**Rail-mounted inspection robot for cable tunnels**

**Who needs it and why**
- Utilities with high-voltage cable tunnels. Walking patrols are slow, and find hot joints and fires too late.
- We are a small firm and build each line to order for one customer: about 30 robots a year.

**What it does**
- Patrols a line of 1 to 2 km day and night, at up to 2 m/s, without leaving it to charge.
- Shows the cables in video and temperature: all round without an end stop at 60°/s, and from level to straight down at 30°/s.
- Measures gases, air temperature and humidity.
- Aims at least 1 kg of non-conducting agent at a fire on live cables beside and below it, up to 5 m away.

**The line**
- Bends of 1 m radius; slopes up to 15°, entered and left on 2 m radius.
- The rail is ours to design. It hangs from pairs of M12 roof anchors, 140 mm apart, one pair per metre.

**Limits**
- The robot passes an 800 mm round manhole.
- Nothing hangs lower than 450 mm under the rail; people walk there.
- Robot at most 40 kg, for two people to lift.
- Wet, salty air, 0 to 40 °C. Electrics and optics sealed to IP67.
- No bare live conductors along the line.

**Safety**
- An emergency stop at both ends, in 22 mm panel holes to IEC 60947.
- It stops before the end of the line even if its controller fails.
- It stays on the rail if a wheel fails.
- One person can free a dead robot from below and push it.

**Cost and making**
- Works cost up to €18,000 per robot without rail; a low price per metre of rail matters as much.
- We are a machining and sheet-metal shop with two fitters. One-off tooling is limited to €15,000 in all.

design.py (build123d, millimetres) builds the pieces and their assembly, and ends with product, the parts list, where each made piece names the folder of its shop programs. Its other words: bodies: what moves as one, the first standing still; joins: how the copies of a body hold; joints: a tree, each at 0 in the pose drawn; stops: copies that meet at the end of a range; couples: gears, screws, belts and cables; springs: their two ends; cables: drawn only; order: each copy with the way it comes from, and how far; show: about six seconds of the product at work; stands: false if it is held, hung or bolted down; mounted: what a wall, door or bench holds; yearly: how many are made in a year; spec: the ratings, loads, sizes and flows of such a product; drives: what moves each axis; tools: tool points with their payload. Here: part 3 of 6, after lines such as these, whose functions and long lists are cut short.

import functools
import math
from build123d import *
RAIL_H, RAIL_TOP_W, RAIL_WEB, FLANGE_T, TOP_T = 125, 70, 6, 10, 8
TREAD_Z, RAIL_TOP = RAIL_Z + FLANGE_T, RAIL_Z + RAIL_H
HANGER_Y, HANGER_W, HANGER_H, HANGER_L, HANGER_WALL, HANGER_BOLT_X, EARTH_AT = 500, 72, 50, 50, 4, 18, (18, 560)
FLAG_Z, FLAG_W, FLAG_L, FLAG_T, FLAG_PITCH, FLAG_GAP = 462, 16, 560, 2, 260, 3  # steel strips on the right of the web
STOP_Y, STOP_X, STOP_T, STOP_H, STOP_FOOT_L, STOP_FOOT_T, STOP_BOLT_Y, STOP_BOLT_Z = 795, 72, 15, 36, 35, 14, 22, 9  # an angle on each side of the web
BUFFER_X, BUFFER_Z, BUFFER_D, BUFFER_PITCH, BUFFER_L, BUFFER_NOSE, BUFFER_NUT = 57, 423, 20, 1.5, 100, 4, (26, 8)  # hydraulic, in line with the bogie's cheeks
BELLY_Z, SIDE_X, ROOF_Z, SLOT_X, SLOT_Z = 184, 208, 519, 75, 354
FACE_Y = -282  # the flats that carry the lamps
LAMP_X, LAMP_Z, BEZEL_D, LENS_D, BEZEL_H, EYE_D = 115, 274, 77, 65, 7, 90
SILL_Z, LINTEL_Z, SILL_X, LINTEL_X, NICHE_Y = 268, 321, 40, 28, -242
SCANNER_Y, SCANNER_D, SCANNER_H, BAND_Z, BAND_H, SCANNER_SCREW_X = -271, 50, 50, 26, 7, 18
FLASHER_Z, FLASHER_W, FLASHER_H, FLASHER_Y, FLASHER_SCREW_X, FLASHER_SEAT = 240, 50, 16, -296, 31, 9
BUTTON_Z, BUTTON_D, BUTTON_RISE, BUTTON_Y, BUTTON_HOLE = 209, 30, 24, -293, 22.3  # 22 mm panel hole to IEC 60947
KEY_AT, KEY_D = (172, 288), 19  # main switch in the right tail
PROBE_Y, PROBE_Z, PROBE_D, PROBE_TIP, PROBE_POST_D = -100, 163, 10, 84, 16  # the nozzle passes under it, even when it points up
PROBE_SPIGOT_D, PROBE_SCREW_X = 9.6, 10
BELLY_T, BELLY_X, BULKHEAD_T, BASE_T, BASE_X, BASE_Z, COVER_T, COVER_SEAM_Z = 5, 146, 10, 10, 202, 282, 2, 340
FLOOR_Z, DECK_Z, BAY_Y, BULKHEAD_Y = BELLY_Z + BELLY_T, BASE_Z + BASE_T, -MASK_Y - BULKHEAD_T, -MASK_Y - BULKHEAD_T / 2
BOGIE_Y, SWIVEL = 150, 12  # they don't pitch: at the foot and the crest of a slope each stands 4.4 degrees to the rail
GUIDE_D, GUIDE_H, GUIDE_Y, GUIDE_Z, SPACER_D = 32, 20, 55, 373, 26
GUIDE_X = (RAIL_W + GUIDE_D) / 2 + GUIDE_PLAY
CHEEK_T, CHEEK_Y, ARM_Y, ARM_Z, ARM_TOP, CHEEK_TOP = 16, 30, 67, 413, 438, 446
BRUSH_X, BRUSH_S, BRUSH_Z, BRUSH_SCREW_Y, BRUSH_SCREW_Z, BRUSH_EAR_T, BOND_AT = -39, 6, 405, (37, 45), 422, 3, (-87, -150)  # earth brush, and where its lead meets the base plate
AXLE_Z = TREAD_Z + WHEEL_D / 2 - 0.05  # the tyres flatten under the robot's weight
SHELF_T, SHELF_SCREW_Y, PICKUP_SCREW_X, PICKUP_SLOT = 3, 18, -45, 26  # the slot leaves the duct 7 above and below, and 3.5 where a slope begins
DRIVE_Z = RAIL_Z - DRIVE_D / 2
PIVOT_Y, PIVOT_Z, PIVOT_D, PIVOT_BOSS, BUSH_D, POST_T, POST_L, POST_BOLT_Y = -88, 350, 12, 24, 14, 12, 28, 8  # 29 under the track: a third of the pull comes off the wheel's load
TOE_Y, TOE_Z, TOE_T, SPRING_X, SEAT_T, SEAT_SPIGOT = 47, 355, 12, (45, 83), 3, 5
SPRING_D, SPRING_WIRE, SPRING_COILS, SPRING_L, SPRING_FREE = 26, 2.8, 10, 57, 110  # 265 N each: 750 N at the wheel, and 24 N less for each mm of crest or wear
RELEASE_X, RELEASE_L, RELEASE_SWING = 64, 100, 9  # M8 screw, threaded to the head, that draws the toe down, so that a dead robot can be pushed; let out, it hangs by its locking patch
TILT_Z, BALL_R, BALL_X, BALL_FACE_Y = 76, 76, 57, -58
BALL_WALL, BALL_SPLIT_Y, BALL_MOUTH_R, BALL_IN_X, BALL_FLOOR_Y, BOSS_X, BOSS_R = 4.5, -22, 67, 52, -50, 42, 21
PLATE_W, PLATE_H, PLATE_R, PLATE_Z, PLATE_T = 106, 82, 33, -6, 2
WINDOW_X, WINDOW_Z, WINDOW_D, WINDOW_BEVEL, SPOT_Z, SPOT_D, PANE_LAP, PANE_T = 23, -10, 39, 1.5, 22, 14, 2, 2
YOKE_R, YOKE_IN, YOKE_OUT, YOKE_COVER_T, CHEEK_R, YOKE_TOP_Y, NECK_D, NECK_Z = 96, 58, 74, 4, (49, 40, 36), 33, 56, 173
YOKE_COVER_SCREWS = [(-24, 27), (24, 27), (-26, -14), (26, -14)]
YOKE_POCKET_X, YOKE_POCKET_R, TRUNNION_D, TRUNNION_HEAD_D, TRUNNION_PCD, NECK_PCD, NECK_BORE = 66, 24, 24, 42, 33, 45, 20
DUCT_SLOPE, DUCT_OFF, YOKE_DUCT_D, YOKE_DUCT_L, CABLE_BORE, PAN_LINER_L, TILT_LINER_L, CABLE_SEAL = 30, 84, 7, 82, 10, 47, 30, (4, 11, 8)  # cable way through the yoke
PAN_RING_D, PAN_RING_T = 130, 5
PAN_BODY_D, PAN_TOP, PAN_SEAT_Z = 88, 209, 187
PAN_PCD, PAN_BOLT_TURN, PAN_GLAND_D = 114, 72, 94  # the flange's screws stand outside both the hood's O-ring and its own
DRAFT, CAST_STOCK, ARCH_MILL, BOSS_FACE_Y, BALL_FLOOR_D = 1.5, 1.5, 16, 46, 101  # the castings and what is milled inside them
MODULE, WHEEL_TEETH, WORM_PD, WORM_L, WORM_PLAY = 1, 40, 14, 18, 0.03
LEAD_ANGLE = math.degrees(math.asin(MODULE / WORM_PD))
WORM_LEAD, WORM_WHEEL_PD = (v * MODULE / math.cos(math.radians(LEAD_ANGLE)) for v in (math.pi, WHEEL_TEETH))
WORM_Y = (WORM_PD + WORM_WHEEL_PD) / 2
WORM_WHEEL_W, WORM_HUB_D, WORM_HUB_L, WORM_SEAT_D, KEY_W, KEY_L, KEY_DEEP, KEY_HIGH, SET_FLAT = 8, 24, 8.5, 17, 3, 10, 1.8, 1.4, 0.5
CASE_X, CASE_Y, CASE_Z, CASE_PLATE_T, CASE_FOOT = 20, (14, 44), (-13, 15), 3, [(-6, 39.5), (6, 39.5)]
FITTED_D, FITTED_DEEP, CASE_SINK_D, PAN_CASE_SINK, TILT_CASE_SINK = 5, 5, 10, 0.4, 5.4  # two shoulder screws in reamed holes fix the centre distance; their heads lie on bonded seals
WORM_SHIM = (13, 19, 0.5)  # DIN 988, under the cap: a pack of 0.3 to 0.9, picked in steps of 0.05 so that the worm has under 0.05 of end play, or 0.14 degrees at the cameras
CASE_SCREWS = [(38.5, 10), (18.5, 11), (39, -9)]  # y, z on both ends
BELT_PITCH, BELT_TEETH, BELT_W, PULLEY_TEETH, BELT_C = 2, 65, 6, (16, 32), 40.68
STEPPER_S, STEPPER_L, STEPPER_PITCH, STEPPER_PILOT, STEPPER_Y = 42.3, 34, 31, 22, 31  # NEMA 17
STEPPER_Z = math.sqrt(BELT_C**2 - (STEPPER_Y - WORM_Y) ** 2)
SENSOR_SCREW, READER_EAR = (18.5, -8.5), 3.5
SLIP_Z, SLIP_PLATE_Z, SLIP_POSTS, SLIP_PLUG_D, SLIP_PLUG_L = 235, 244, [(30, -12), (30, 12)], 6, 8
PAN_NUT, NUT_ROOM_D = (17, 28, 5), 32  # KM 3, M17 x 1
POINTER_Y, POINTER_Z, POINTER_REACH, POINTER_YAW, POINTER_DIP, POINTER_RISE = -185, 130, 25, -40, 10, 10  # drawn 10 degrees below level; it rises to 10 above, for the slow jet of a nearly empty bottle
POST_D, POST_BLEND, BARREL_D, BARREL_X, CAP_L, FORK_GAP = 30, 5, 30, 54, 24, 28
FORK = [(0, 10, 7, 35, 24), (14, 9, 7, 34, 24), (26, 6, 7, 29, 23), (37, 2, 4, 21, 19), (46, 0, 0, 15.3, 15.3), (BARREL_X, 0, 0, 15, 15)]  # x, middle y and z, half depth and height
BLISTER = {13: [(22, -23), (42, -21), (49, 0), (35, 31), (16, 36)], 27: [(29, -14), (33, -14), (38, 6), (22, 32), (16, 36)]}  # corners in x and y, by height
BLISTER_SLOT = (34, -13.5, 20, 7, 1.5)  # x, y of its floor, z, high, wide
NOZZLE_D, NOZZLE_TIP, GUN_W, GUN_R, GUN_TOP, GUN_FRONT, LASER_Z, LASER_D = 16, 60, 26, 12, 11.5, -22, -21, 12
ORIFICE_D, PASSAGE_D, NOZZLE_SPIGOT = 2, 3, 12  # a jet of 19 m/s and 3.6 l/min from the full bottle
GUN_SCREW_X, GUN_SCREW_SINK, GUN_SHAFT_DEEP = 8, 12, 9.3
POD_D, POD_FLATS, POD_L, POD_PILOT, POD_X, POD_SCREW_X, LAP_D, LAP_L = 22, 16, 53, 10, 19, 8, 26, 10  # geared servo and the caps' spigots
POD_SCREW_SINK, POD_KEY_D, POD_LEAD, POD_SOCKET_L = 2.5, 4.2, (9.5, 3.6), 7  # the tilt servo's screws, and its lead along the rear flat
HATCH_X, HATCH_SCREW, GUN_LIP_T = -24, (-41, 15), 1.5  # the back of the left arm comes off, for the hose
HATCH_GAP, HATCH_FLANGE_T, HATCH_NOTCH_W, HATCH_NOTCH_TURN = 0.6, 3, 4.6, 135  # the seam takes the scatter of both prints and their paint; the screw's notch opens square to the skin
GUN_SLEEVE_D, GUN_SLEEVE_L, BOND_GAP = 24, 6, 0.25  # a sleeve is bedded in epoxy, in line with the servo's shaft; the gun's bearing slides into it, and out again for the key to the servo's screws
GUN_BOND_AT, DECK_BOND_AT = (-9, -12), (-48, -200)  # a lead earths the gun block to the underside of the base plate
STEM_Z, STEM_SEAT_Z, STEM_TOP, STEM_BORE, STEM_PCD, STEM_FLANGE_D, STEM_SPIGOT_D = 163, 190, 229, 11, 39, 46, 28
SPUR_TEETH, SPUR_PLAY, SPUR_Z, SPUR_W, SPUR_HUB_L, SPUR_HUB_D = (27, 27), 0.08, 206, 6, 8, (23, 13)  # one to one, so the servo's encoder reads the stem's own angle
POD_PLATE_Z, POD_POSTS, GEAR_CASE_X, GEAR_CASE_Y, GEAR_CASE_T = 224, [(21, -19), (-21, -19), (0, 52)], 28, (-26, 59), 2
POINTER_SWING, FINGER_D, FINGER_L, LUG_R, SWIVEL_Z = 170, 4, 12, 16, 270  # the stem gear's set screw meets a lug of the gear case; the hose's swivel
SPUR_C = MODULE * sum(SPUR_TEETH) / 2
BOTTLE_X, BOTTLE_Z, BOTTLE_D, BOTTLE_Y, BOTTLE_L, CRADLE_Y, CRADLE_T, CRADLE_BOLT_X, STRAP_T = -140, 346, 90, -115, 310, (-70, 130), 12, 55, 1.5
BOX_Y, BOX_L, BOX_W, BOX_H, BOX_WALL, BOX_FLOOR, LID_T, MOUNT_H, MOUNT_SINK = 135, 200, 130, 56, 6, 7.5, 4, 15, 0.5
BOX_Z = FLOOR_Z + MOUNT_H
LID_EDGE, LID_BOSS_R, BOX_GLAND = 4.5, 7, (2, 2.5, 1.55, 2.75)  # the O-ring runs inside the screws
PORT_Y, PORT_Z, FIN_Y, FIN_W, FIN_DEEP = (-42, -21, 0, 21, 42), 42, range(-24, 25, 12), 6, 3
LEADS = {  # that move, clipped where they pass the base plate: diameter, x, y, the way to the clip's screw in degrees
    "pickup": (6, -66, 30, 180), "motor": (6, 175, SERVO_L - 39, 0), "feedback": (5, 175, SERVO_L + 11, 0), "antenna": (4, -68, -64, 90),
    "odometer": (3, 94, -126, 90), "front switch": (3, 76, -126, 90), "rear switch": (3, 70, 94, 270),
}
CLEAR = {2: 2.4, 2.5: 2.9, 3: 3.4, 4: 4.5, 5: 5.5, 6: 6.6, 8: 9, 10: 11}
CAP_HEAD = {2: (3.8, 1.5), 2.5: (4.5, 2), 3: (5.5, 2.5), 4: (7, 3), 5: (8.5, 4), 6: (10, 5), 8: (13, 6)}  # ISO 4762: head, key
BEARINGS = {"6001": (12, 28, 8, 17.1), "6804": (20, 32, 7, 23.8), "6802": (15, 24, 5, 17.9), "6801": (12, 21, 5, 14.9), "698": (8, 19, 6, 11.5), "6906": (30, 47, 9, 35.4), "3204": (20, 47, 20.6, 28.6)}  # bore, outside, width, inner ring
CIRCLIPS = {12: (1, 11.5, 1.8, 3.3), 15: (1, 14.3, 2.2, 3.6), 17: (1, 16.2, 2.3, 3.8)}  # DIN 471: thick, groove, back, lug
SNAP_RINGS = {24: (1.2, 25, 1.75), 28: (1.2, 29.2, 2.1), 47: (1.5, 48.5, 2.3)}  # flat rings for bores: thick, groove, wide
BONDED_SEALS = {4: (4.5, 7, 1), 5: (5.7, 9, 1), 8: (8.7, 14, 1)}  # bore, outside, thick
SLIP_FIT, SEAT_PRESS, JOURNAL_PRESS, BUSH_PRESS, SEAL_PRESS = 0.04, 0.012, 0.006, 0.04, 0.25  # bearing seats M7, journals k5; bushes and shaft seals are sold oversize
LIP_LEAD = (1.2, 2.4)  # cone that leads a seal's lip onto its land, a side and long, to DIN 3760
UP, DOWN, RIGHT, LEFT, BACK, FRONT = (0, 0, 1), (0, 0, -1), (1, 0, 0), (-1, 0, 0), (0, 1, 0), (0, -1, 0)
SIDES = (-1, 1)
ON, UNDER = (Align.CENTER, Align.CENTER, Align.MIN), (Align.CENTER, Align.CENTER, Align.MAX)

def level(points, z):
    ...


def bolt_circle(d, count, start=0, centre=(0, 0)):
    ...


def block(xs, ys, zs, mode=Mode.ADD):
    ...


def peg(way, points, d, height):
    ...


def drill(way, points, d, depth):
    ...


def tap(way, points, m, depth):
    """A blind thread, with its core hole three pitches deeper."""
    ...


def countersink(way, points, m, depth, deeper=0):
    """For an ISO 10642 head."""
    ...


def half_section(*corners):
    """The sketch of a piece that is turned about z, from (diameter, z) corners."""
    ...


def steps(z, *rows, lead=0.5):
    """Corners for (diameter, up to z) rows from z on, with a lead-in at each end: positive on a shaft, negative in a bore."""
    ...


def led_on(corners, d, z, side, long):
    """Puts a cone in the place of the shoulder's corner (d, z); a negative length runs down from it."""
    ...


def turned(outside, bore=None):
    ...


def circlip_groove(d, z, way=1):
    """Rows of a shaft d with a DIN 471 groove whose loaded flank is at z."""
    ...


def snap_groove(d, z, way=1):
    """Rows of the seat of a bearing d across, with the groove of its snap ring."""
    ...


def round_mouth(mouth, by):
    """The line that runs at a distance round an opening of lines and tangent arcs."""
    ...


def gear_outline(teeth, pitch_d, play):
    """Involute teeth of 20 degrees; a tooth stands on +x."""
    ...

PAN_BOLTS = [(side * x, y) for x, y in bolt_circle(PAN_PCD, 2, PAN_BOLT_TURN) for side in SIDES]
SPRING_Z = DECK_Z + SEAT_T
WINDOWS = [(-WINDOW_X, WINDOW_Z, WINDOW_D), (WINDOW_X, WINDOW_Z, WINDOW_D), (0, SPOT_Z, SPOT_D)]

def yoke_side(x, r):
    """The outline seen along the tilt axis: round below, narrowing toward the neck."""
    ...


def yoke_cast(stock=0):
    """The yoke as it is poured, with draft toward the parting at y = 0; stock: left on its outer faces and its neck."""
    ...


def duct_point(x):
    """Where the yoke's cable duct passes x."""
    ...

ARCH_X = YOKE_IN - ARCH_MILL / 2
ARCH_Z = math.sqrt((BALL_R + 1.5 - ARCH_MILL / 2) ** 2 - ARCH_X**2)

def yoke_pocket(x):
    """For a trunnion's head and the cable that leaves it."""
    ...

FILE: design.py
def make_yoke():
    top = NECK_Z - TILT_Z
    with BuildPart() as yoke:
        add(yoke_cast())
        with BuildSketch(Plane.XZ):  # the inner faces are milled
            for side in SIDES:
                SlotCenterPoint((side * ARCH_X, 0), (side * ARCH_X, ARCH_Z), ARCH_MILL)
            with Locations((0, -ARCH_Z)):
                Rectangle(2 * YOKE_IN, 20)
        extrude(amount=60, both=True, mode=Mode.SUBTRACT)
        for side in SIDES:
            way = (side, 0, 0)
            extrude(yoke_pocket(side * YOKE_OUT), amount=-side * (YOKE_OUT - YOKE_POCKET_X), dir=RIGHT, mode=Mode.SUBTRACT)
            drill(way, [(side * YOKE_POCKET_X, 0, 0)], TRUNNION_D, YOKE_POCKET_X - YOKE_IN)
            drill(way, [(side * YOKE_POCKET_X, y, z) for y, z in bolt_circle(TRUNNION_PCD, 4, 45)], 3, YOKE_POCKET_X - YOKE_IN)
            tap(way, [(side * YOKE_OUT, y, z) for y, z in YOKE_COVER_SCREWS], 3, 8)
        drill(UP, [(0, 0, top)], NECK_BORE, 14)
        tap(UP, level(bolt_circle(NECK_PCD, 6, 30), top), 3, 8)
        drill(Vector(duct_point(1)) - Vector(duct_point(0)), [duct_point(YOKE_OUT + 3)], YOKE_DUCT_D, YOKE_DUCT_L)
    return yoke.part


def make_yoke_cover():
    with BuildPart() as lid:
        loft([yoke_side(YOKE_OUT, CHEEK_R[1] - 1), yoke_side(YOKE_OUT + YOKE_COVER_T, CHEEK_R[2])])
        Sphere(YOKE_R - 0.5, rotation=(0, 90, 0), mode=Mode.INTERSECT)
        with BuildSketch(Plane.YZ.offset(YOKE_OUT)):  # room for the cable
            SlotCenterPoint((0, 22), (0, 46), 16)
        extrude(amount=YOKE_COVER_T - 1.5, mode=Mode.SUBTRACT)
        countersink(RIGHT, [(YOKE_OUT + YOKE_COVER_T, y, z) for y, z in YOKE_COVER_SCREWS], 3, YOKE_COVER_T)
    return lid.part


# Tilt axles: z runs outward along the tilt axis
TILT_WHEEL_X = BOSS_X + CASE_Z[0]
TILT_BEARING_X = BALL_X - 6 - BEARINGS["6804"][2]
WORM_HUB_END = WORM_WHEEL_W / 2 + WORM_HUB_L


def trunnion(start, *rows, hollow=False):
    with BuildPart(mode=Mode.PRIVATE) as axle:
        bore, _, wide, _ = BEARINGS["6804"]
        head = YOKE_POCKET_X + 3
        outside = steps(start, *rows, (bore, TILT_BEARING_X + wide), (TRUNNION_D - SLIP_FIT, YOKE_POCKET_X), (TRUNNION_HEAD_D, head))
        outside = led_on(outside, TRUNNION_D - SLIP_FIT, TILT_BEARING_X + wide, *LIP_LEAD)
        if rows:
            outside = led_on(outside, bore, rows[-1][1], 0.4, 1)
        revolve(turned(outside, [(CABLE_BORE + 1, start), (CABLE_BORE, start + 0.5), (CABLE_BORE, head - 2), (CABLE_BORE + 4, head)] if hollow else None), Axis.Z)
        countersink(UP, level(bolt_circle(TRUNNION_PCD, 4, 45), head), 3, 3)
    return axle.part


def keyseat(z):
    """For a 3 x 3 key to DIN 6885, on the +y side of a worm wheel's seat."""
    with BuildSketch(Plane.XZ.offset(-WORM_SEAT_D / 2 + KEY_DEEP), mode=Mode.PRIVATE) as slot:
        with Locations((0, z)):
            SlotOverall(KEY_L, KEY_W, rotation=90)
    return slot.sketch


def make_drive_trunnion():
    face = TILT_WHEEL_X - WORM_WHEEL_W / 2
    with BuildPart() as axle:
        add(trunnion(face - 3, *circlip_groove(WORM_SEAT_D, face, -1), (WORM_SEAT_D, TILT_WHEEL_X + WORM_HUB_END), hollow=True))
        extrude(keyseat(TILT_WHEEL_X + WORM_HUB_L / 2), amount=4, dir=BACK, mode=Mode.SUBTRACT)
    return axle.part


def make_idle_trunnion():
    with BuildPart() as axle:
        add(trunnion(TILT_BEARING_X - 1))
    return axle.part


# ======== Pan stage
PAN_WHEEL_Z = PAN_TOP - CASE_Z[0]
PAN_CLIP_Z = PAN_SEAT_Z + 2 * BEARINGS["6906"][2]
PAN_DRIVE = Pos(0, 0, PAN_WHEEL_Z) * Rot(0, 0, 90)
PAN_FOOT = [(-y, x) for x, y in CASE_FOOT]
PAN_SEAL = (35, 42, 4)
PAN_NUT_Z = PAN_WHEEL_Z + WORM_WHEEL_W / 2
PAN_END = PAN_NUT_Z + PAN_NUT[2] + 1.5


def make_pan_housing():
    low, seat = BELLY_Z - PAN_RING_T, BEARINGS["6906"][1]
    with BuildPart() as housing:
        outside = steps(low, (PAN_RING_D, BELLY_Z), (PAN_BODY_D, PAN_TOP), lead=1)
        revolve(turned(outside, steps(low, (PAN_SEAL[1], PAN_SEAT_Z), *snap_groove(seat, PAN_CLIP_Z), (seat - SEAT_PRESS, PAN_TOP), lead=-0.5)), Axis.Z)
        countersink(DOWN, level(PAN_BOLTS, low), 5, PAN_RING_T)
        drill(DOWN, level(PAN_FOOT, low), FITTED_D, PAN_TOP - low)
        drill(DOWN, level(PAN_FOOT, low), CASE_SINK_D, PAN_CASE_SINK)
        tap(UP, level(SLIP_POSTS, PAN_TOP), 3, 8)
    return housing.part


def make_pan_o_ring():
    with BuildPart() as ring:
        Torus(PAN_GLAND_D / 2, BOX_GLAND[0] / 2)
    return ring.part


def make_pan_shaft():
    """The head hangs on its lock nut, which clamps wheel, collar and bearings against the seal's land."""
    seat = BEARINGS["6906"][0]
    with BuildPart() as shaft:
        outside = steps(NECK_Z - 2, (NECK_BORE - SLIP_FIT, NECK_Z), (NECK_D, NECK_Z + 5), (PAN_SEAL[0], PAN_SEAT_Z), (seat, PAN_CLIP_Z + 1.5), (WORM_SEAT_D, PAN_NUT_Z - 2), (WORM_SEAT_D - 1.6, PAN_NUT_Z), (PAN_NUT[0], PAN_END))
        outside = led_on(led_on(outside, PAN_SEAL[0], PAN_SEAT_Z, LIP_LEAD[0], -LIP_LEAD[1]), seat, PAN_CLIP_Z + 1.5, 0.4, -1)
        revolve(turned(outside, [(CABLE_BORE + 6, NECK_Z - 2), (CABLE_BORE, NECK_Z + 4), (CABLE_BORE, PAN_END - 0.5), (CABLE_BORE + 1, PAN_END)]), Axis.Z)
        countersink(UP, level(bolt_circle(NECK_PCD, 6), NECK_Z + 5), 3, 5)
        extrude(keyseat(PAN_WHEEL_Z - WORM_HUB_L / 2), amount=4, dir=BACK, mode=Mode.SUBTRACT)
    return shaft.part


def make_pan_nut():
    with BuildPart() as nut:
        add(make_ring(*PAN_NUT))
        with PolarLocations(PAN_NUT[1] / 2, 4):
            Box(4, 4, PAN_NUT[2], align=ON, mode=Mode.SUBTRACT)
    return nut.part


def make_pan_collar():
    """The head hangs on it, over the upper bearing's inner ring."""
    top = PAN_WHEEL_Z - WORM_HUB_END
    with BuildPart() as collar:
        revolve(turned([(PAN_SEAL[0], PAN_CLIP_Z), (PAN_SEAL[0], PAN_CLIP_Z + 3), (WORM_HUB_D, top)], steps(PAN_CLIP_Z, (BEARINGS["6906"][0] + 0.1, PAN_CLIP_Z + 2), (WORM_SEAT_D + KEY_W, top), lead=-0.3)), Axis.Z)
    return collar.part


def make_slip_ring_plate():
    with BuildPart() as plate:
        with BuildSketch() as flat:
            Polygon((-9, -11), (SLIP_POSTS[0][0] - 8, -18), (SLIP_POSTS[0][0] + 6, -18), (SLIP_POSTS[0][0] + 6, 18), (SLIP_POSTS[0][0] - 8, 18), (-9, 11), align=None)
            fillet(flat.vertices(), 4)
        extrude(amount=CASE_PLATE_T)
        drill(UP, [(0, 0, CASE_PLATE_T)], 13, CASE_PLATE_T)
        drill(UP, level(SLIP_POSTS, CASE_PLATE_T), CLEAR[3], CASE_PLATE_T)
        drill(UP, [(0, side * 9, CASE_PLATE_T) for side in SIDES], 2, CASE_PLATE_T)
    return plate.part


def make_slip_ring_stator():
    top = SLIP_PLATE_Z + CASE_PLATE_T
    with BuildPart() as stator:
        revolve(turned(steps(SLIP_Z, (12.5, top + 14), lead=0)), Axis.Z)
        with BuildSketch(Plane.XY.offset(top)):
            SlotOverall(24, 14, rotation=90)
        extrude(amount=2)
        drill(UP, [(0, side * 9, top + 2) for side in SIDES], CLEAR[2], 2)
    return stator.part


def make_slip_ring_rotor():
    with BuildPart() as rotor:
        peg(DOWN, [(0, 0, SLIP_Z)], CABLE_BORE - 0.1, 10)
        peg(DOWN, [(0, 0, SLIP_Z - 10)], SLIP_PLUG_D, SLIP_PLUG_L)
    return rotor.part


def make_neck_socket():
    """Ends the head's lead inside the pan shaft, so that head and slip ring come apart without opening the ball."""
    with BuildPart() as socket:
        Cylinder((CABLE_BORE - 1.1) / 2, 2 * SLIP_PLUG_L, align=UNDER)
        drill(UP, [(0, 0, 0)], SLIP_PLUG_D + 0.05, SLIP_PLUG_L)
    return socket.part

# ======== Worm drive, the same for pan and tilt; it is sealed in and packed with synthetic worm gear grease
def make_worm_wheel():
    # Hobbed straight through and run in with its worm, in place of a throated wheel
    twist = math.degrees(WORM_WHEEL_W * math.tan(math.radians(LEAD_ANGLE)) / (WORM_WHEEL_PD / 2))
    with BuildPart() as wheel:
        start = Pos(0, 0, -WORM_WHEEL_W / 2) * Rot(0, 0, -twist / 2) * gear_outline(WHEEL_TEETH, WORM_WHEEL_PD, WORM_PLAY)
        add(Solid.extrude_linear_with_rotation(start, (0, 0, -WORM_WHEEL_W / 2), (0, 0, WORM_WHEEL_W), twist))
        revolve(turned([(WORM_HUB_D - 1, -WORM_HUB_END), (WORM_HUB_D, 0.5 - WORM_HUB_END), (WORM_HUB_D, 0)]), Axis.Z)
        revolve(turned(steps(-WORM_HUB_END, (WORM_SEAT_D, WORM_WHEEL_W / 2), lead=-0.5)), Axis.Z, mode=Mode.SUBTRACT)
        block((-KEY_W / 2, KEY_W / 2), (0, WORM_SEAT_D / 2 + KEY_HIGH), (-WORM_HUB_END, WORM_WHEEL_W), Mode.SUBTRACT)
    return wheel.part


WORM_GAP = WORM_LEAD / 2 + WORM_PLAY - 2.5 * MODULE * math.tan(math.radians(20))  # width of the thread's root
PULLEY_X = CASE_X + CASE_PLATE_T + 2  # where the pulleys begin
PULLEY_L, PULLEY_HUB_L, WORM_NECK_D, WORM_COLLAR = 16, 7, 10.8, CASE_X - BEARINGS["698"][2]
WORM_JOURNAL = BEARINGS["698"][0] + JOURNAL_PRESS
WORM_START = WORM_SHIM[2] - CASE_X
WORM_BLANK = steps(WORM_START, (WORM_JOURNAL, WORM_START + BEARINGS["698"][2]), (WORM_NECK_D, -WORM_L / 2), (WORM_PD + 2 * MODULE, WORM_L / 2), (WORM_NECK_D, WORM_COLLAR), (WORM_JOURNAL, CASE_X), (WORM_JOURNAL - SLIP_FIT, PULLEY_X + PULLEY_L))
WORM_BLANK[-3] = (WORM_JOURNAL - SLIP_FIT, CASE_X + 1)  # a cone that leads the bearing on


@functools.cache
def make_worm():
    """One start, right-handed, along z; hardened, with ground journals."""
    root, tip, flank = WORM_PD / 2 - 1.25 * MODULE, WORM_PD / 2 + MODULE, math.tan(math.radians(20))
    journal = BEARINGS["698"][0]
    with BuildSketch(Plane.XZ) as gap:
        mouth = WORM_GAP / 2 + (tip + 0.2 - root) * flank
        Polygon((root, -WORM_GAP / 2), (tip + 0.2, -mouth), (tip + 0.2, mouth), (root, WORM_GAP / 2), align=None)
    turn = sweep(gap.sketch, Helix(WORM_LEAD, WORM_LEAD, root), is_frenet=True)
    with BuildPart() as worm:
        revolve(turned(WORM_BLANK), Axis.Z)
        for k in range(-4, 4):
            add(Pos(0, 0, k * WORM_LEAD) * turn, mode=Mode.SUBTRACT)
        block((-4, 4), (journal / 2 - SET_FLAT, journal), (PULLEY_X + PULLEY_L - PULLEY_HUB_L, PULLEY_X + PULLEY_L), Mode.SUBTRACT)  # for the set screw
    return worm.part


def make_worm_case():
    with BuildPart() as case:
        block((-CASE_X, CASE_X), CASE_Y, CASE_Z)
        bore = steps(-CASE_X, (BEARINGS["698"][1], CASE_X), lead=-0.5)  # the worm slides in with both its bearings
        revolve(Plane((0, WORM_Y, 0), z_dir=RIGHT) * turned(bore), Axis((0, WORM_Y, 0), RIGHT), mode=Mode.SUBTRACT)
        drill(DOWN, [(0, 0, CASE_Z[0])], WORM_WHEEL_PD + 4 * MODULE, WORM_WHEEL_W / 2 + 2 - CASE_Z[0])
        drill(UP, [(0, 0, CASE_Z[1])], NUT_ROOM_D, CASE_Z[1])
        tap(DOWN, level(CASE_FOOT, CASE_Z[0]), 4, FITTED_DEEP + 8)
        drill(DOWN, level(CASE_FOOT, CASE_Z[0]), FITTED_D, FITTED_DEEP)
        for side in SIDES:
            tap((side, 0, 0), [(side * CASE_X, y, z) for y, z in CASE_SCREWS], 3, 6)
    return case.part


STEPPER_SCREWS = [(STEPPER_Y + a * STEPPER_PITCH / 2, STEPPER_Z + b * STEPPER_PITCH / 2) for a in SIDES for b in SIDES]


def case_plate(top, outside):
    """In the drive's y and z; it holds a bearing's outer ring."""
    with BuildPart(mode=Mode.PRIVATE) as plate:
        with BuildSketch() as flat:
            Polygon((CASE_Y[0], CASE_Z[0] + 0.5), (CASE_Y[1], CASE_Z[0] + 0.5), *top, align=None)
            fillet(flat.vertices(), 3)
        extrude(amount=CASE_PLATE_T)
        drill(UP, [(WORM_Y, 0, CASE_PLATE_T)], 14, CASE_PLATE_T)
        countersink(outside, level(CASE_SCREWS, CASE_PLATE_T * (outside == UP)), 3, CASE_PLATE_T)
    return plate.part


def make_motor_plate():
    y0, y1, z0, z1 = STEPPER_Y - 20, STEPPER_Y + 20, STEPPER_Z - 21, STEPPER_Z + 20
    with BuildPart() as plate:
        add(case_plate([(CASE_Y[1], 15), (y1, z0), (y1, z1), (y0, z1), (y0, z0), (CASE_Y[0], 15)], UP))
        with BuildSketch():  # the motor slides to tighten the belt
            with Locations((STEPPER_Y, STEPPER_Z)):
                SlotCenterToCenter(1.5, STEPPER_PILOT + 0.4, rotation=90)
            with Locations(*STEPPER_SCREWS):
                SlotCenterToCenter(1.5, CLEAR[3], rotation=90)
        extrude(amount=CASE_PLATE_T, mode=Mode.SUBTRACT)
    return plate.part


def make_worm_cap():
    with BuildPart() as plate:
        add(case_plate([(CASE_Y[1], 16), (CASE_Y[0], 16)], DOWN))
        drill(UP, [(SENSOR_SCREW[0], SENSOR_SCREW[1], CASE_PLATE_T)], 2.5, CASE_PLATE_T)
    return plate.part


def make_encoder_ring():
    with BuildPart() as ring:
        revolve(turned(steps(0, (WORM_HUB_D + 6, 7), lead=0), steps(0, (WORM_HUB_D + 0.05, 7), lead=0)), Axis.Z)
    return ring.part


def make_encoder_reader():
    """On the worm cap, its nose 0.5 from the ring."""
    out, zs = -CASE_X - CASE_PLATE_T, (CASE_Z[0] + 1, -WORM_WHEEL_W / 2 - 1.5)
    with BuildPart() as reader:
        block((out - READER_EAR, out), (-6, SENSOR_SCREW[0] + 4), zs)
        block((out, -WORM_HUB_D / 2 - 3.5), (-6, 6), zs)
        block((out, -CASE_X), (6, CASE_Y[0]), zs)  # bears on the cap's edge
        drill(LEFT, [(out - READER_EAR, *SENSOR_SCREW)], CLEAR[2.5], READER_EAR)
    return reader.part


def stepper_outline(x):
    with BuildSketch(Plane.XY.offset(x), mode=Mode.PRIVATE) as outline:
        Rectangle(STEPPER_S, STEPPER_S)
        chamfer(outline.vertices(), 4.5)
    return outline.sketch


def make_stepper():
    with BuildPart() as motor:
        extrude(stepper_outline(0), amount=-STEPPER_L)
        peg(UP, [(0, 0, 0)], STEPPER_PILOT, 2)
        drill(UP, [(0, 0, 2)], 5.1, 10)
        drill(UP, level(bolt_circle(STEPPER_PITCH * math.sqrt(2), 4, 45), 0), 3, 4.5)
        block((-8, 8), (-3, 3), (-STEPPER_L - 4, -STEPPER_L))  # socket
    return motor.part


def make_stepper_shaft():
    with BuildPart() as shaft:
        peg(UP, [(0, 0, -8)], 5, 32)
        block((-3, 3), (2, 3), (9, 24), Mode.SUBTRACT)
    return shaft.part


def make_pulley(teeth, bore, hub):
    """GT2, flanged."""
    tips = teeth * BELT_PITCH / math.pi - 0.51
    with BuildPart() as pulley:
        revolve(turned(steps(0, (tips + 3.5, 1), (tips, 8), (tips + 3.5, 9), (hub, PULLEY_L), lead=0), steps(0, (bore, PULLEY_L), lead=0)), Axis.Z)
        with Locations((0, 0, 1)), PolarLocations(tips / 2 - 0.2, teeth):
            Cylinder(0.55, 7, align=ON, mode=Mode.SUBTRACT)
        drill(BACK, [(0, hub / 2, PULLEY_L - 3.5)], 3, hub / 2)
    return pulley.part


def make_belt():
    """Round the stepper's pulley at the origin and the worm's on +x; the teeth are left off."""
    with BuildPart() as belt:
        with BuildSketch():
            for out, mode in ((0.8, Mode.ADD), (-0.254, Mode.SUBTRACT)):
                r0, r1 = (n * BELT_PITCH / 2 / math.pi + out for n in PULLEY_TEETH)
                sin = (r0 - r1) / BELT_C
                cos = math.sqrt(1 - sin**2)
                a, b = (r0 * sin, r0 * cos), (BELT_C + r1 * sin, r1 * cos)
                with BuildLine():
                    Line(a, b)
                    ThreePointArc(b, (BELT_C + r1, 0), (b[0], -b[1]))
                    Line((b[0], -b[1]), (a[0], -a[1]))
                    ThreePointArc((a[0], -a[1]), (-r0, 0), a)
                make_face(mode=mode)
        extrude(amount=BELT_W / 2, both=True)
    return belt.part


# ======== Pointer
FORK_TOP = BELLY_Z - 1 - POINTER_Z
CAP_SCREW_X = BARREL_X + LAP_L / 2
STEM_SCREW_Z = STEM_Z + 11
STEM_CLIP_Z = STEM_SEAT_Z + 2 * BEARINGS["6802"][2]
STEM_SEAL, LID_SEAL, STEM_SPACER = (18, 24, 3), (15, 21, 3), (15.1, 18, 2)  # the spacer lifts the circlip clear of the snap ring
SET_Z = SPUR_Z + SPUR_W + SPUR_HUB_L / 2
SWIVEL_POST_X, SWIVEL_POST_L = 23, 35
GUN_BEARING_X = FORK_GAP / 2 + GUN_LIP_T
UNION_D, UNION_X, UNION_PORT_X, UNION_THREAD, BRANCH_D, BRANCH_L = 14, (21, 38), 31, 6, 9, 17  # the banjo keeps the bearing in its sleeve
BRANCH_WAY = Vector(0, 0.8, 0.6)  # back and up, in the fork
UNION_WAY = Vector(BRANCH_WAY.Y, -BRANCH_WAY.Z, 0)
NOZZLE_Y = GUN_FRONT - BONDED_SEALS[8][2]
NOZZLE_L = NOZZLE_TIP + NOZZLE_Y
FORK_ROOM = [(0, 24, 19, 11, 8), (16, 21, 18, 11, 7), (24, 13, 11, 14, 13), (36, 5, 4, 11, 11)]  # as FORK


def pod_outline(plane, play=0):
    """The servo's section; its flats look along the plane's x."""
    with BuildSketch(plane, mode=Mode.PRIVATE) as outline:
        Circle(POD_D / 2 + play)
        Rectangle(POD_FLATS + 2 * play, 2 * POD_D, mode=Mode.INTERSECT)
    return outline.sketch


POD_SCREWS = [(0, side * POD_SCREW_X) for side in SIDES]


@functools.cache
def whole_fork():
    """With its hatch still on."""
    neck, gap = STEM_Z - POINTER_Z, FORK_GAP / 2
    _, seat, wide, _ = BEARINGS["6801"]
    with BuildPart(mode=Mode.PRIVATE) as fork:
        for x, y, z, deep, high in [(-row[0], *row[1:]) for row in FORK[:0:-1]] + FORK:
            with BuildSketch(Plane.YZ.offset(x)), Locations((y, z)):
                Ellipse(deep, high)
        loft()
        with BuildSketch(Plane.XZ.offset(-POINTER_REACH)) as post:  # it blends into a collar over the arms
            Polygon(*[(d / 2, z) for d, z in ((0, 12), (POST_D + 16, 12), (POST_D + 16, 22), (POST_D + 8, neck - 1), (POST_D, neck + 2), (POST_D, FORK_TOP), (0, FORK_TOP))], align=None)
            fillet([v for v in post.vertices() if abs(v.Y - neck) < 3], POST_BLEND)
        revolve(axis=Axis((0, POINTER_REACH, 0), UP))
        for z, corners in BLISTER.items():  # the faceted blister over the servo's cable
            with BuildSketch(Plane.XY.offset(z)):
                Polygon(*corners, align=None)
        loft(ruled=True)
        with BuildPart(mode=Mode.SUBTRACT):
            with BuildSketch(Plane.YZ):
                Polygon((-50, -40), (60, -40), (60, 9), (13, 9), (2, 16), (-8, 22), (-50, 22), align=None)
            extrude(amount=FORK_GAP / 2, both=True)
            with BuildSketch(Plane.XZ) as arch:
                Polygon((-FORK_GAP / 2, -41), (FORK_GAP / 2, -41), (FORK_GAP / 2, 21), (-FORK_GAP / 2, 21), align=None)
                fillet(arch.vertices().group_by(Axis.Y)[-1], 6)
            extrude(amount=70, both=True, mode=Mode.INTERSECT)
        for side in SIDES:
            peg((side, 0, 0), [(side * (BARREL_X - 1), 0, 0)], LAP_D, LAP_L + 1)
            drill(BACK, [(side * CAP_SCREW_X, LAP_D / 2, 0)], 1.7, 6)
        extrude(pod_outline(Plane.YZ.offset(POD_X), 0.2), amount=POD_L, mode=Mode.SUBTRACT)
        extrude(pod_outline(Plane.YZ.offset(-GUN_BEARING_X - wide - 1), 0.2), amount=-POD_L, mode=Mode.SUBTRACT)
        drill(RIGHT, [(POD_X, 0, 0)], POD_PILOT + 0.4, 2.3)  # the servo's pilot, shaft and screws
        drill(RIGHT, [(POD_X, 0, 0)], 5, POD_X)
        drill(LEFT, [(gap, y, z) for y, z in POD_SCREWS], CLEAR[2], POD_X - gap)
        drill(LEFT, [(gap, y, z) for y, z in POD_SCREWS], POD_KEY_D, POD_SCREW_SINK)
        drill(RIGHT, [(BARREL_X + LAP_L, *POD_LEAD)], 3.2, BARREL_X + LAP_L - FORK_ROOM[-1][0] + 4)
        drill(RIGHT, [(-GUN_BEARING_X, 0, 0)], GUN_SLEEVE_D + 2 * BOND_GAP, GUN_SLEEVE_L - HATCH_X - gap)  # the sleeve's bed; the key for the servo's screws passes its lip
        drill(RIGHT, [(-gap, 0, 0)], seat - 3, GUN_LIP_T)
        drill(RIGHT, [(-gap, y, z) for y, z in POD_SCREWS], POD_KEY_D + 0.2, GUN_LIP_T)
        with BuildSketch(Plane((0, 0, 0), x_dir=RIGHT, z_dir=Vector(RIGHT).cross(BRANCH_WAY))):  # holds the banjo's branch, and lets the hose bend
            out, back = -UNION_PORT_X - BRANCH_D / 2 - 0.2, -UNION_PORT_X + BRANCH_D / 2 + 0.2
            Polygon((out, 0), (out, BRANCH_L + 0.5), (-33, 24), (-26, 32), (-15, 34), (-15, 27), (-22, 22), (back, BRANCH_L), (back, 0), align=None)
        extrude(amount=BRANCH_D / 2 + 0.2, both=True, mode=Mode.SUBTRACT)
        drill(UP, [(0, POINTER_REACH, FORK_TOP)], 20.2, FORK_TOP - neck)
        with BuildPart(mode=Mode.SUBTRACT):  # the room for hose and cables, from the post to both barrels
            for x, y, z, deep, high in [(-row[0], *row[1:]) for row in FORK_ROOM[:0:-1]] + FORK_ROOM:
                with BuildSketch(Plane.YZ.offset(x)), Locations((y, z)):
                    Ellipse(deep, high)
            loft(ruled=True)
            peg(UP, [(0, POINTER_REACH, 20)], 17, neck - 19)
        drill(DOWN, [(0, POINTER_REACH + 4, 9)], 6, 8)  # the laser's lead and the earth lead
        countersink(BACK, [(0, POINTER_REACH + POST_D / 2, STEM_SCREW_Z - POINTER_Z)], 3, 8)
    return fork.part


def make_fork():
    x, y, z, high, wide = BLISTER_SLOT
    with BuildPart() as fork:
        add(whole_fork())
        block((-80, HATCH_X + HATCH_GAP), (0, 60), (-40, 40), Mode.SUBTRACT)
        drill(BACK, [(HATCH_SCREW[0], 0, HATCH_SCREW[1])], 1.7, 7.5)
        with BuildSketch(Plane.XZ.offset(-y)), Locations((x, z)):
            SlotOverall(high, wide, rotation=90)
        extrude(amount=15, mode=Mode.SUBTRACT)
    return fork.part


def make_fork_hatch():
    """The barrel cap holds its outer end."""
    with BuildPart() as hatch:
        add(whole_fork())
        block((-80, HATCH_X), (0, 60), (-40, 40), Mode.INTERSECT)
        drill(FRONT, [(HATCH_SCREW[0], 0, HATCH_SCREW[1])], CLEAR[2], HATCH_FLANGE_T)
        with BuildSketch(Plane.XZ.offset(-HATCH_FLANGE_T)):  # notch for the screw's head
            SlotCenterPoint(bolt_circle(2 * HATCH_NOTCH_W, 1, HATCH_NOTCH_TURN, HATCH_SCREW)[0], HATCH_SCREW, HATCH_NOTCH_W)
        extrude(amount=-30, mode=Mode.SUBTRACT)
    return hatch.part


def make_bearing_sleeve():
    with BuildPart() as sleeve:
        revolve(turned(steps(0, (GUN_SLEEVE_D, GUN_SLEEVE_L), lead=0.3), steps(0, (BEARINGS["6801"][1] + SLIP_FIT / 2, GUN_SLEEVE_L), lead=-0.3)), Axis.Z)
    return sleeve.part


def make_barrel_cap():
    with BuildPart() as cap:
        Cylinder(BARREL_D / 2, CAP_L, align=ON)
        fillet(cap.edges().group_by(Axis.Z)[-1], 4)
        drill(DOWN, [(0, 0, 0)], LAP_D + 0.4, LAP_L + 0.3)
        drill(DOWN, [(0, 0, 0)], POD_D + 2.4, POD_X + POD_L - BARREL_X + 0.5)
        drill(BACK, [(0, BARREL_D / 2, LAP_L / 2)], CLEAR[2], 4)
    return cap.part


GUN_KEY_HOLES, GUN_BOTTOM = bolt_circle(2 * POD_SCREW_X, 2, 90 - POINTER_DIP), LASER_Z - 9


def make_gun_block():
    """Turns in the fork; the agent enters on the left along the axis and leaves to the front."""
    half = GUN_W / 2
    with BuildPart() as gun:
        with BuildSketch(Plane.YZ) as side:
            Polygon((GUN_FRONT, GUN_BOTTOM), (2, GUN_BOTTOM), (GUN_R - 2, -6), (GUN_R - 2, GUN_TOP), (GUN_FRONT, GUN_TOP), align=None)
            fillet([v for v in side.vertices() if v.X > GUN_FRONT], 5.5)
        extrude(amount=half, both=True)
        revolve(Plane((half, 0, 0), z_dir=RIGHT) * half_section((0, 0), (4, 0), (4, -GUN_SHAFT_DEEP), (0, -GUN_SHAFT_DEEP - 0.7)), Axis.X, mode=Mode.SUBTRACT)
        drill(FRONT, [(GUN_SCREW_X, GUN_FRONT, 0)], 3, -GUN_FRONT)  # set screw on the shaft's flat
        drill(FRONT, [(GUN_SCREW_X, GUN_FRONT, 0)], 4, GUN_SCREW_SINK)
        drill(RIGHT, [(half, y, z) for y, z in GUN_KEY_HOLES], POD_KEY_D, GUN_W)  # the servo's screws go in through these
        tap(LEFT, [(-half, 0, 0)], 6, UNION_THREAD + 1)
        drill(LEFT, [(-half, 0, 0)], PASSAGE_D, half)
        tap(FRONT, [(0, GUN_FRONT, 0)], 8, NOZZLE_SPIGOT)
        drill(FRONT, [(0, GUN_FRONT, 0)], PASSAGE_D, -GUN_FRONT)
        drill(FRONT, [(0, GUN_FRONT, LASER_Z)], LASER_D, GUN_R - GUN_FRONT)
        drill(RIGHT, [(half, GUN_FRONT / 2, LASER_Z)], 3, half)  # set screw on the laser
        tap(DOWN, [(*GUN_BOND_AT, GUN_BOTTOM)], 3, 6.5)
    return gun.part


def make_nozzle():
    with BuildPart() as nozzle:
        outside = [(6.6, -NOZZLE_SPIGOT), (8, 0.7 - NOZZLE_SPIGOT), (8, -2.5), (6.2, -2.5), (6.2, 0), (NOZZLE_D + 2, 0), (NOZZLE_D + 2, 9), (NOZZLE_D, 11), (NOZZLE_D, NOZZLE_L - 3), (NOZZLE_D - 4, NOZZLE_L)]
        revolve(turned(outside, [(PASSAGE_D + 1, -NOZZLE_SPIGOT), (PASSAGE_D + 1, NOZZLE_L - 8), (ORIFICE_D, NOZZLE_L - 7.6), (ORIFICE_D, NOZZLE_L - 2.5), (ORIFICE_D + 5, NOZZLE_L)]), Axis.Z)
        drill(RIGHT, [(NOZZLE_D / 2 + 1, 0, 4.5)], 3, 3.5)  # for a pin spanner
    return nozzle.part


def make_laser():
    with BuildPart() as laser:
        revolve(turned(steps(-22, (LASER_D - 0.05, 0), (LASER_D + 3, 8), lead=0)), Axis.Z)
    return laser.part


def make_laser_lens():
    with BuildPart() as lens:
        revolve(half_section((0, 8), (LASER_D, 8), (LASER_D - 4, 10), (0, 10.5)), Axis.Z)
    return lens.part


def make_union_body():
    """Banjo elbow with its push-in branch; its stem is the gun's left pivot, and takes a key through the barrel. z runs outward."""
    mouth = Vector(0, 0, UNION_PORT_X) + UNION_WAY * BRANCH_L
    with BuildPart() as body:
        peg(UP, [(0, 0, UNION_X[0])], UNION_D, UNION_X[1] - UNION_X[0])
        peg(UNION_WAY, [(0, 0, UNION_PORT_X)], BRANCH_D, BRANCH_L)
        revolve(turned(steps(UNION_X[0], (8.05, UNION_PORT_X - 2), (10, UNION_PORT_X + 2), (8.05, UNION_X[1]), lead=0)), Axis.Z, mode=Mode.SUBTRACT)
        drill(UNION_WAY, [mouth], 4, 10)
        drill(UNION_WAY, [mouth], PASSAGE_D, BRANCH_L)
    return body.part


def make_union_stem():
    collar, end = BEARINGS["6801"][0] - 0.02, UNION_X[1] + 3
    with BuildPart() as stem:
        revolve(turned(steps(GUN_W / 2 - UNION_THREAD, (6, GUN_W / 2), (10, FORK_GAP / 2), (collar, UNION_X[0] - 0.05), (8, UNION_X[1] + 0.05), (11, end), lead=0)), Axis.Z)
        drill(DOWN, [(0, 0, 0)], PASSAGE_D, UNION_PORT_X + 2)
        drill(UNION_WAY, [Vector(0, 0, UNION_PORT_X) + UNION_WAY * 5], PASSAGE_D, 5)
        hex_socket(end, 4, 3)
    return stem.part


def make_hose_swivel():
    """Stands over the stem, about the corner of its elbow."""
    ear = POD_PLATE_Z + CASE_PLATE_T + SWIVEL_POST_L - SWIVEL_Z
    with BuildPart() as body:
        peg(UP, [(0, 0, -11)], 11, 16)
        peg(LEFT, [(0, 0, 0)], BRANCH_D, BRANCH_L + 3)
        with BuildSketch(Plane.XY.offset(ear)):
            SlotCenterPoint((SWIVEL_POST_X / 2, 0), (SWIVEL_POST_X, 0), 9)
        extrude(amount=CASE_PLATE_T)
        drill(UP, [(SWIVEL_POST_X, 0, 0)], CLEAR[3], -ear)
    return body.part


def make_hose_swivel_rotor():
    with BuildPart() as rotor:
        peg(DOWN, [(0, 0, -11)], BRANCH_D, 11)
    return rotor.part


def make_pod():
    """Geared servo; its shaft points to +z."""
    with BuildPart() as pod:
        extrude(pod_outline(Plane.XY), amount=-POD_L)
        peg(UP, [(0, 0, 0)], POD_PILOT, 2)
        drill(UP, [(0, 0, 2)], 4.1, 8)
        drill(UP, level(POD_SCREWS, 0), 2, 4)
        block((POD_FLATS / 2, POD_LEAD[0] + 1.3), (-POD_LEAD[1] - 1.5, 1.5 - POD_LEAD[1]), (-POD_L, POD_SOCKET_L - POD_L))  # socket, with its flat plug
    return pod.part


def make_pod_shaft():
    with BuildPart() as shaft:
        peg(UP, [(0, 0, -6)], 4, 21)
        block((-3, 3), (1.5, 3), (5, 15), Mode.SUBTRACT)
    return shaft.part


def make_stem_housing():
    low, seat = BELLY_Z + 0.5, BEARINGS["6802"][1]
    with BuildPart() as housing:
        outside = steps(low, (STEM_SPIGOT_D - 0.2, FLOOR_Z), (STEM_FLANGE_D, FLOOR_Z + 4), (32, STEM_CLIP_Z + 3.5))
        revolve(turned(outside, steps(low, (STEM_SEAL[1], STEM_SEAT_Z - 2), (seat - 3, STEM_SEAT_Z), *snap_groove(seat, STEM_CLIP_Z), (seat - SEAT_PRESS, STEM_CLIP_Z + 3.5), lead=-0.5)), Axis.Z)
        drill(UP, level(bolt_circle(STEM_PCD, 4), FLOOR_Z + 4), CLEAR[3], 4)
    return housing.part


def make_stem():
    seat = BEARINGS["6802"][0]
    with BuildPart() as stem:
        outside = steps(STEM_Z, (20, BELLY_Z - 1), (STEM_SEAL[0], STEM_SEAT_Z), *circlip_groove(seat, STEM_CLIP_Z + STEM_SPACER[2]), (seat, STEM_TOP), lead=0)
        for d, z, side, long in ((20, STEM_Z, 0.5, 0.5), (STEM_SEAL[0], STEM_SEAT_Z, 1, -2), (seat, STEM_TOP, 0.8, -1.6)):
            outside = led_on(outside, d, z, side, long)
        revolve(turned(outside, steps(STEM_Z, (STEM_BORE, STEM_TOP), lead=-0.5)), Axis.Z)
        drill(BACK, [(0, 10, STEM_SCREW_Z)], 3, 6)
        block((-5, 5), (seat / 2 - SET_FLAT, seat), (SET_Z - SPUR_HUB_L / 2, SET_Z + SPUR_HUB_L / 2), Mode.SUBTRACT)
    return stem.part


def spur(teeth, bore, hub, screw):
    with BuildPart(mode=Mode.PRIVATE) as gear:
        extrude(gear_outline(teeth, MODULE * teeth, SPUR_PLAY), amount=SPUR_W, dir=UP)
        revolve(turned([(hub, 1), (hub, SPUR_W + SPUR_HUB_L - 0.5), (hub - 1, SPUR_W + SPUR_HUB_L)]), Axis.Z)
        revolve(turned(steps(0, (bore, SPUR_W + SPUR_HUB_L), lead=-0.4)), Axis.Z, mode=Mode.SUBTRACT)
        drill(BACK, [(0, hub / 2, SPUR_W + SPUR_HUB_L / 2)], screw, hub / 2)
    return gear.part


def make_stem_gear():
    with BuildPart() as gear:
        add(spur(SPUR_TEETH[0], BEARINGS["6802"][0], SPUR_HUB_D[0], FINGER_D))
    return gear.part


def make_stem_pinion():
    with BuildPart() as gear:
        add(spur(SPUR_TEETH[1], 4, SPUR_HUB_D[1], 3))
    return gear.part


def gear_case_outline(inset=0):
    with BuildSketch(mode=Mode.PRIVATE) as outline:
        with Locations((0, sum(GEAR_CASE_Y) / 2)):
            RectangleRounded(2 * (GEAR_CASE_X - inset), GEAR_CASE_Y[1] - GEAR_CASE_Y[0] - 2 * inset, 4 - inset)
    return outline.sketch


def make_gear_case():
    """A wall round the greased gears, bedded in sealant between belly plate and pod plate."""
    left, reach = math.radians(180 - POINTER_SWING), BEARINGS["6802"][0] / 2 + FINGER_L
    flank = [(r * math.tan(left) - FINGER_D / 2 / math.cos(left), -r) for r in (LUG_R, reach)] + [(7, GEAR_CASE_Y[0] + 1)]
    with BuildPart() as case:
        with BuildSketch(Plane.XY.offset(FLOOR_Z)):
            add(gear_case_outline())
            add(gear_case_outline(GEAR_CASE_T), mode=Mode.SUBTRACT)
        extrude(amount=POD_PLATE_Z - FLOOR_Z)
        with BuildSketch(Plane.XY.offset(POD_PLATE_Z)):  # the lug that ends the swing both ways
            Polygon(*flank[::-1], *[(-x, y) for x, y in flank], align=None)
        extrude(amount=POD_PLATE_Z - SET_Z + SPUR_HUB_L / 2, dir=DOWN)
    return case.part


def make_pod_plate():
    """The gear case's lid."""
    with BuildPart() as plate:
        extrude(gear_case_outline(), amount=CASE_PLATE_T)
        drill(UP, [(0, 0, CASE_PLATE_T)], LID_SEAL[1], CASE_PLATE_T)
        drill(UP, [(0, SPUR_C, CASE_PLATE_T)], POD_PILOT + 0.2, CASE_PLATE_T)
        drill(UP, [(side * POD_SCREW_X, SPUR_C, CASE_PLATE_T) for side in SIDES], CLEAR[2], CASE_PLATE_T)
        drill(UP, level(POD_POSTS, CASE_PLATE_T), CLEAR[3], CASE_PLATE_T)
        drill(UP, [(SWIVEL_POST_X, 0, CASE_PLATE_T)], 3, CASE_PLATE_T)
    return plate.part


# ======== Climate probe
def make_probe_holder():
    """Hangs under the belly plate at the origin; the probe leaves to +x."""
    drop = PROBE_Z - BELLY_Z
    with BuildPart() as holder:
        with BuildSketch():
            SlotOverall(30, PROBE_POST_D)
        extrude(amount=drop - PROBE_POST_D / 2 + 2)
        fillet(holder.edges().group_by(Axis.Z)[0], 3)
        peg(RIGHT, [(0, 0, drop + 1)], PROBE_D + 5, 22)
        drill(RIGHT, [(22, 0, drop + 1)], PROBE_D + 0.2, 12)
        block((-5, 12), (-3, 3), (drop - 2, -14), Mode.SUBTRACT)
        peg(UP, [(0, 0, 0)], PROBE_SPIGOT_D, BELLY_T + 1)  # lines the hole in the plate
        drill(UP, [(0, 0, BELLY_T + 1)], 6, 22)
        drill(UP, [(side * PROBE_SCREW_X, 0, 0) for side in SIDES], 2.2, 9)
    return holder.part


def make_probe():
    with BuildPart() as probe:
        revolve(turned(steps(10, (PROBE_D, PROBE_TIP - 19), (PROBE_D - 2, PROBE_TIP - 13), (PROBE_D, PROBE_TIP), lead=1)), Axis.Z)
    return probe.part


# ======== Standard parts
def hex_socket(z, across, deep):
    with BuildSketch(Plane.XY.offset(z), mode=Mode.PRIVATE) as socket:
        RegularPolygon(across / 2, 6, major_radius=False)
    extrude(socket.sketch, amount=-deep, mode=Mode.SUBTRACT)


@functools.cache
def make_screw(name):
    """By its designation, such as ISO4762 M4x12."""
    kind, size = name.split()
    d, long = (float(v) for v in size.lstrip("M").split("x"))
    head, key = CAP_HEAD.get(d, (1.9 * d, 0.6 * d))
    shank = [(0, -long), (0.78 * d, -long), (d, 0.12 * d - long)]
    corners, top, key = {
        "ISO4762": ([(d, 0), (head, 0), (head, 0.9 * d), (head - 0.2 * d, d)], d, key),
        "ISO7380": ([(d, 0), (1.9 * d, 0), (1.9 * d, 0.1 * d), (1.5 * d, 0.38 * d), (0.85 * d, 0.55 * d)], 0.55 * d, 0.62 * d),
        "ISO10642": ([(d, -0.62 * d), (2.24 * d, 0)], 0, 0.62 * d),
        "ISO4026": ([(d, 0)], 0, d / 2),
        "TAPPING": ([(d, 0), (head, 0), (head, 0.45 * d), (1.25 * d, 0.8 * d)], 0.8 * d, key),
    }[kind]
    with BuildPart() as screw:
        revolve(half_section(*([(0, -long), (0.2 * d, -long), (d, 0.8 * d - long)] if kind == "TAPPING" else shank), *corners, (0, top)), Axis.Z)
        hex_socket(top, key, 0.42 * d)
    return screw.part


def make_fitted_screw(shoulder):
    """A shoulder screw with an M4 end."""
    with BuildPart() as screw:
        revolve(turned(steps(-shoulder - 7, (4, -shoulder), (FITTED_D - 0.02, 0), (9, 4), lead=0.4)), Axis.Z)
        hex_socket(4, 3, 2.5)
    return screw.part


def make_nut(d, across, high, collar=0):
    with BuildPart() as nut:
        with BuildSketch():
            RegularPolygon(across / 2, 6, major_radius=False)
        extrude(amount=high)
        if collar:
            peg(UP, [(0, 0, high)], across - 1, collar)
        drill(DOWN, [(0, 0, 0)], d, high + collar)
    return nut.part


def make_ring(bore, outside, high):
    """A washer, a shaft seal or a round nut."""
    with BuildPart() as ring:
        Cylinder(outside / 2, high, align=ON)
        drill(DOWN, [(0, 0, 0)], bore, high)
    return ring.part


def make_shaft_seal(bore, outside, high):
    with BuildPart() as seal:
        add(make_ring(bore, outside + SEAL_PRESS, high))
    return seal.part


def make_o_ring(mouth, sizes):
    """Laid in the groove round an opening."""
    path = round_mouth(mouth, sizes[3])
    with BuildPart() as ring:
        with BuildSketch(Plane(path.position_at(0), z_dir=path.tangent_at(0))):
            Circle(sizes[0] / 2)
        sweep(path=path)
    return ring.part


def make_inner_ring(number):
    bore, _, wide, ring = BEARINGS[number]
    with BuildPart() as inner:
        revolve(turned(steps(0, (ring, 0.3 * wide), (ring - 1, 0.7 * wide), (ring, wide), lead=0), steps(0, (bore, wide), lead=-0.3)), Axis.Z)
    return inner.part


def make_outer_ring(number):
    """With its seals, and a band for the balls in the inner ring's raceway."""
    _, outside, wide, ring = BEARINGS[number]
    land = outside - 0.45 * (outside - ring)
    with BuildPart() as outer:
        bore = steps(0, (land, 0.3), (ring + 0.1, 0.3 * wide + 0.05), (ring - 0.9, 0.7 * wide - 0.05), (ring + 0.1, wide - 0.3), (land, wide), lead=0)
        revolve(turned(steps(0, (outside, wide), lead=0.3), bore), Axis.Z)
    return outer.part


def make_circlip(d):
    thick, groove, back, lug = CIRCLIPS[d]
    with BuildPart() as clip:
        with BuildSketch():
            with Locations((0, 0.2 * back)):
                Circle(groove / 2 + 0.8 * back)
            with Locations((0, -0.3 * groove)):
                Rectangle(3 * lug, groove, align=(Align.CENTER, Align.MAX))
            Circle(groove / 2 + lug, mode=Mode.INTERSECT)
            Circle(groove / 2, mode=Mode.SUBTRACT)
            Rectangle(lug, 2 * groove, align=(Align.CENTER, Align.MAX), mode=Mode.SUBTRACT)
        extrude(amount=thick)
    return clip.part


def make_snap_ring(d):
    thick, groove, wide = SNAP_RINGS[d]
    with BuildPart() as ring:
        add(make_ring(groove - 2 * wide, groove, thick))
        block((-3, 3), (0, groove), (0, thick), Mode.SUBTRACT)
    return ring.part


def make_key():
    with BuildPart() as key:
        extrude(keyseat(0), amount=KEY_W, dir=BACK)
    return key.part


def make_standoff(long):
    with BuildPart() as post:
        with BuildSketch():
            RegularPolygon(2.75, 6, major_radius=False)
        extrude(amount=long)
        peg(DOWN, [(0, 0, 0)], 3, 5)
        drill(UP, [(0, 0, long)], 3, 8)
    return post.part


# ======== Where each copy stands
def along(way, point, x_dir=None):
    return Plane(point, x_dir=x_dir, z_dir=way).location


def lift(places, *heights):
    return [place * Pos(0, 0, z) for place in places for z in heights]


def within(frames, places):
    return [frame * place for frame in frames for place in places]


FLIP, HOME = Rot(180, 0, 0), [Pos()]
HALF_TURNS = [Pos(), Rot(0, 0, 180)]
BOGIES = [Pos(0, end * BOGIE_Y, 0) for end in SIDES]
WHEELS = [along((side, 0, 0), (0, end * BOGIE_Y, AXLE_Z), BACK) for end in SIDES for side in SIDES]
GUIDES = within(BOGIES, [Pos(side * GUIDE_X, end * GUIDE_Y, 0) for side in SIDES for end in SIDES])
LAMPS = [along(FRONT, (side * LAMP_X, FACE_Y, LAMP_Z), RIGHT) for side in SIDES]
BUTTON = within(HALF_TURNS, [along(FRONT, (0, BUTTON_Y, BUTTON_Z), RIGHT)])
FLASHER = within(HALF_TURNS, [along(FRONT, (0, FLASHER_Y + FLASHER_SEAT, FLASHER_Z), RIGHT)])
SCANNER = within(HALF_TURNS, [Pos(0, SCANNER_Y, SILL_Z)])
KEY = [along(BACK, (KEY_AT[0], -FACE_Y, KEY_AT[1]), RIGHT)]
STOPS = [Pos(0, end * STOP_Y, BUFFER_Z) * Rot(180 * (end < 0), turn, 0) for end in SIDES for turn in (180, 0)]
BUFFERS = [along((0, -end, 0), (side * BUFFER_X, end * STOP_Y, BUFFER_Z), UP) for end in SIDES for side in SIDES]
EARTHS = [Pos(*EARTH_AT, RAIL_TOP), Pos(*BOND_AT, DECK_Z) * Rot(0, 0, 180)]
BRUSH = [Pos(0, -BOGIE_Y - ARM_Y, 0)]
SWITCH_X = RAIL_WEB / 2 + FLAG_T + FLAG_GAP
RELEASE_Z = TOE_Z + TOE_T - RELEASE_L

DRIVE_AXIS = [along(RIGHT, (0, 0, DRIVE_Z), BACK)]
PIVOT = [along(RIGHT, (0, PIVOT_Y, PIVOT_Z), BACK)]
SPRINGS = [Pos(x, TOE_Y, 0) for x in SPRING_X]
SEAT_TOP = SPRING_Z + SPRING_L + SEAT_T
BOTTLE = [along(FRONT, (BOTTLE_X, BOTTLE_Y, BOTTLE_Z), RIGHT)]
CRADLES = [Pos(BOTTLE_X, y, BOTTLE_Z) for y in CRADLE_Y]
BOX = [Pos(0, BOX_Y, BOX_Z)]
PORTS = within(BOX, [along((side, 0, 0), (side * BOX_L / 2, y, PORT_Z)) for side in SIDES for y in PORT_Y])
SHELF_Z = CHEEK_TOP + SHELF_T
BALL = [Pos(0, 0, TILT_Z)]
TRUNNIONS = [along((side, 0, 0), (0, 0, TILT_Z), (0, 0, -side)) for side in SIDES]
WORM_DRIVES = [PAN_DRIVE, along(LEFT, (TILT_WHEEL_X, 0, TILT_Z), UP)]
WORMS = within(WORM_DRIVES, [along(RIGHT, (0, WORM_Y, 0), DOWN) * Rot(0, 0, -90)])
STEPPERS = within(WORM_DRIVES, [along(RIGHT, (CASE_X, STEPPER_Y, STEPPER_Z), BACK)])
MOTOR_PLATES = within(WORM_DRIVES, [along(RIGHT, (CASE_X, 0, 0), BACK)])
STEM = [Pos(0, POINTER_Y, 0) * Rot(0, 0, POINTER_YAW)]
FORK_AT = within(STEM, [Pos(0, -POINTER_REACH, POINTER_Z)])
GUN = within(FORK_AT, [Rot(POINTER_DIP, 0, 0)])
GUN_BEARING = within(FORK_AT, [along(LEFT, (-GUN_BEARING_X, 0, 0), BACK)])
BONDS = [along(DOWN, (*DECK_BOND_AT, BASE_Z), BACK), *within(GUN, [along(DOWN, (*GUN_BOND_AT, GUN_BOTTOM), LEFT)])]
POD_Z, PINION = POD_PLATE_Z + CASE_PLATE_T, [Pos(0, POINTER_Y + SPUR_C, SPUR_Z) * Rot(0, 0, 180)]
PANES = [along(FRONT, (x, BALL_FACE_Y + PLATE_T + PANE_T, TILT_Z + z)) for x, z, _ in WINDOWS]
CLIPS = {f"Cable clip {d}": d for d, *_ in LEADS.values()}
SEAL_T = BONDED_SEALS[4][2]
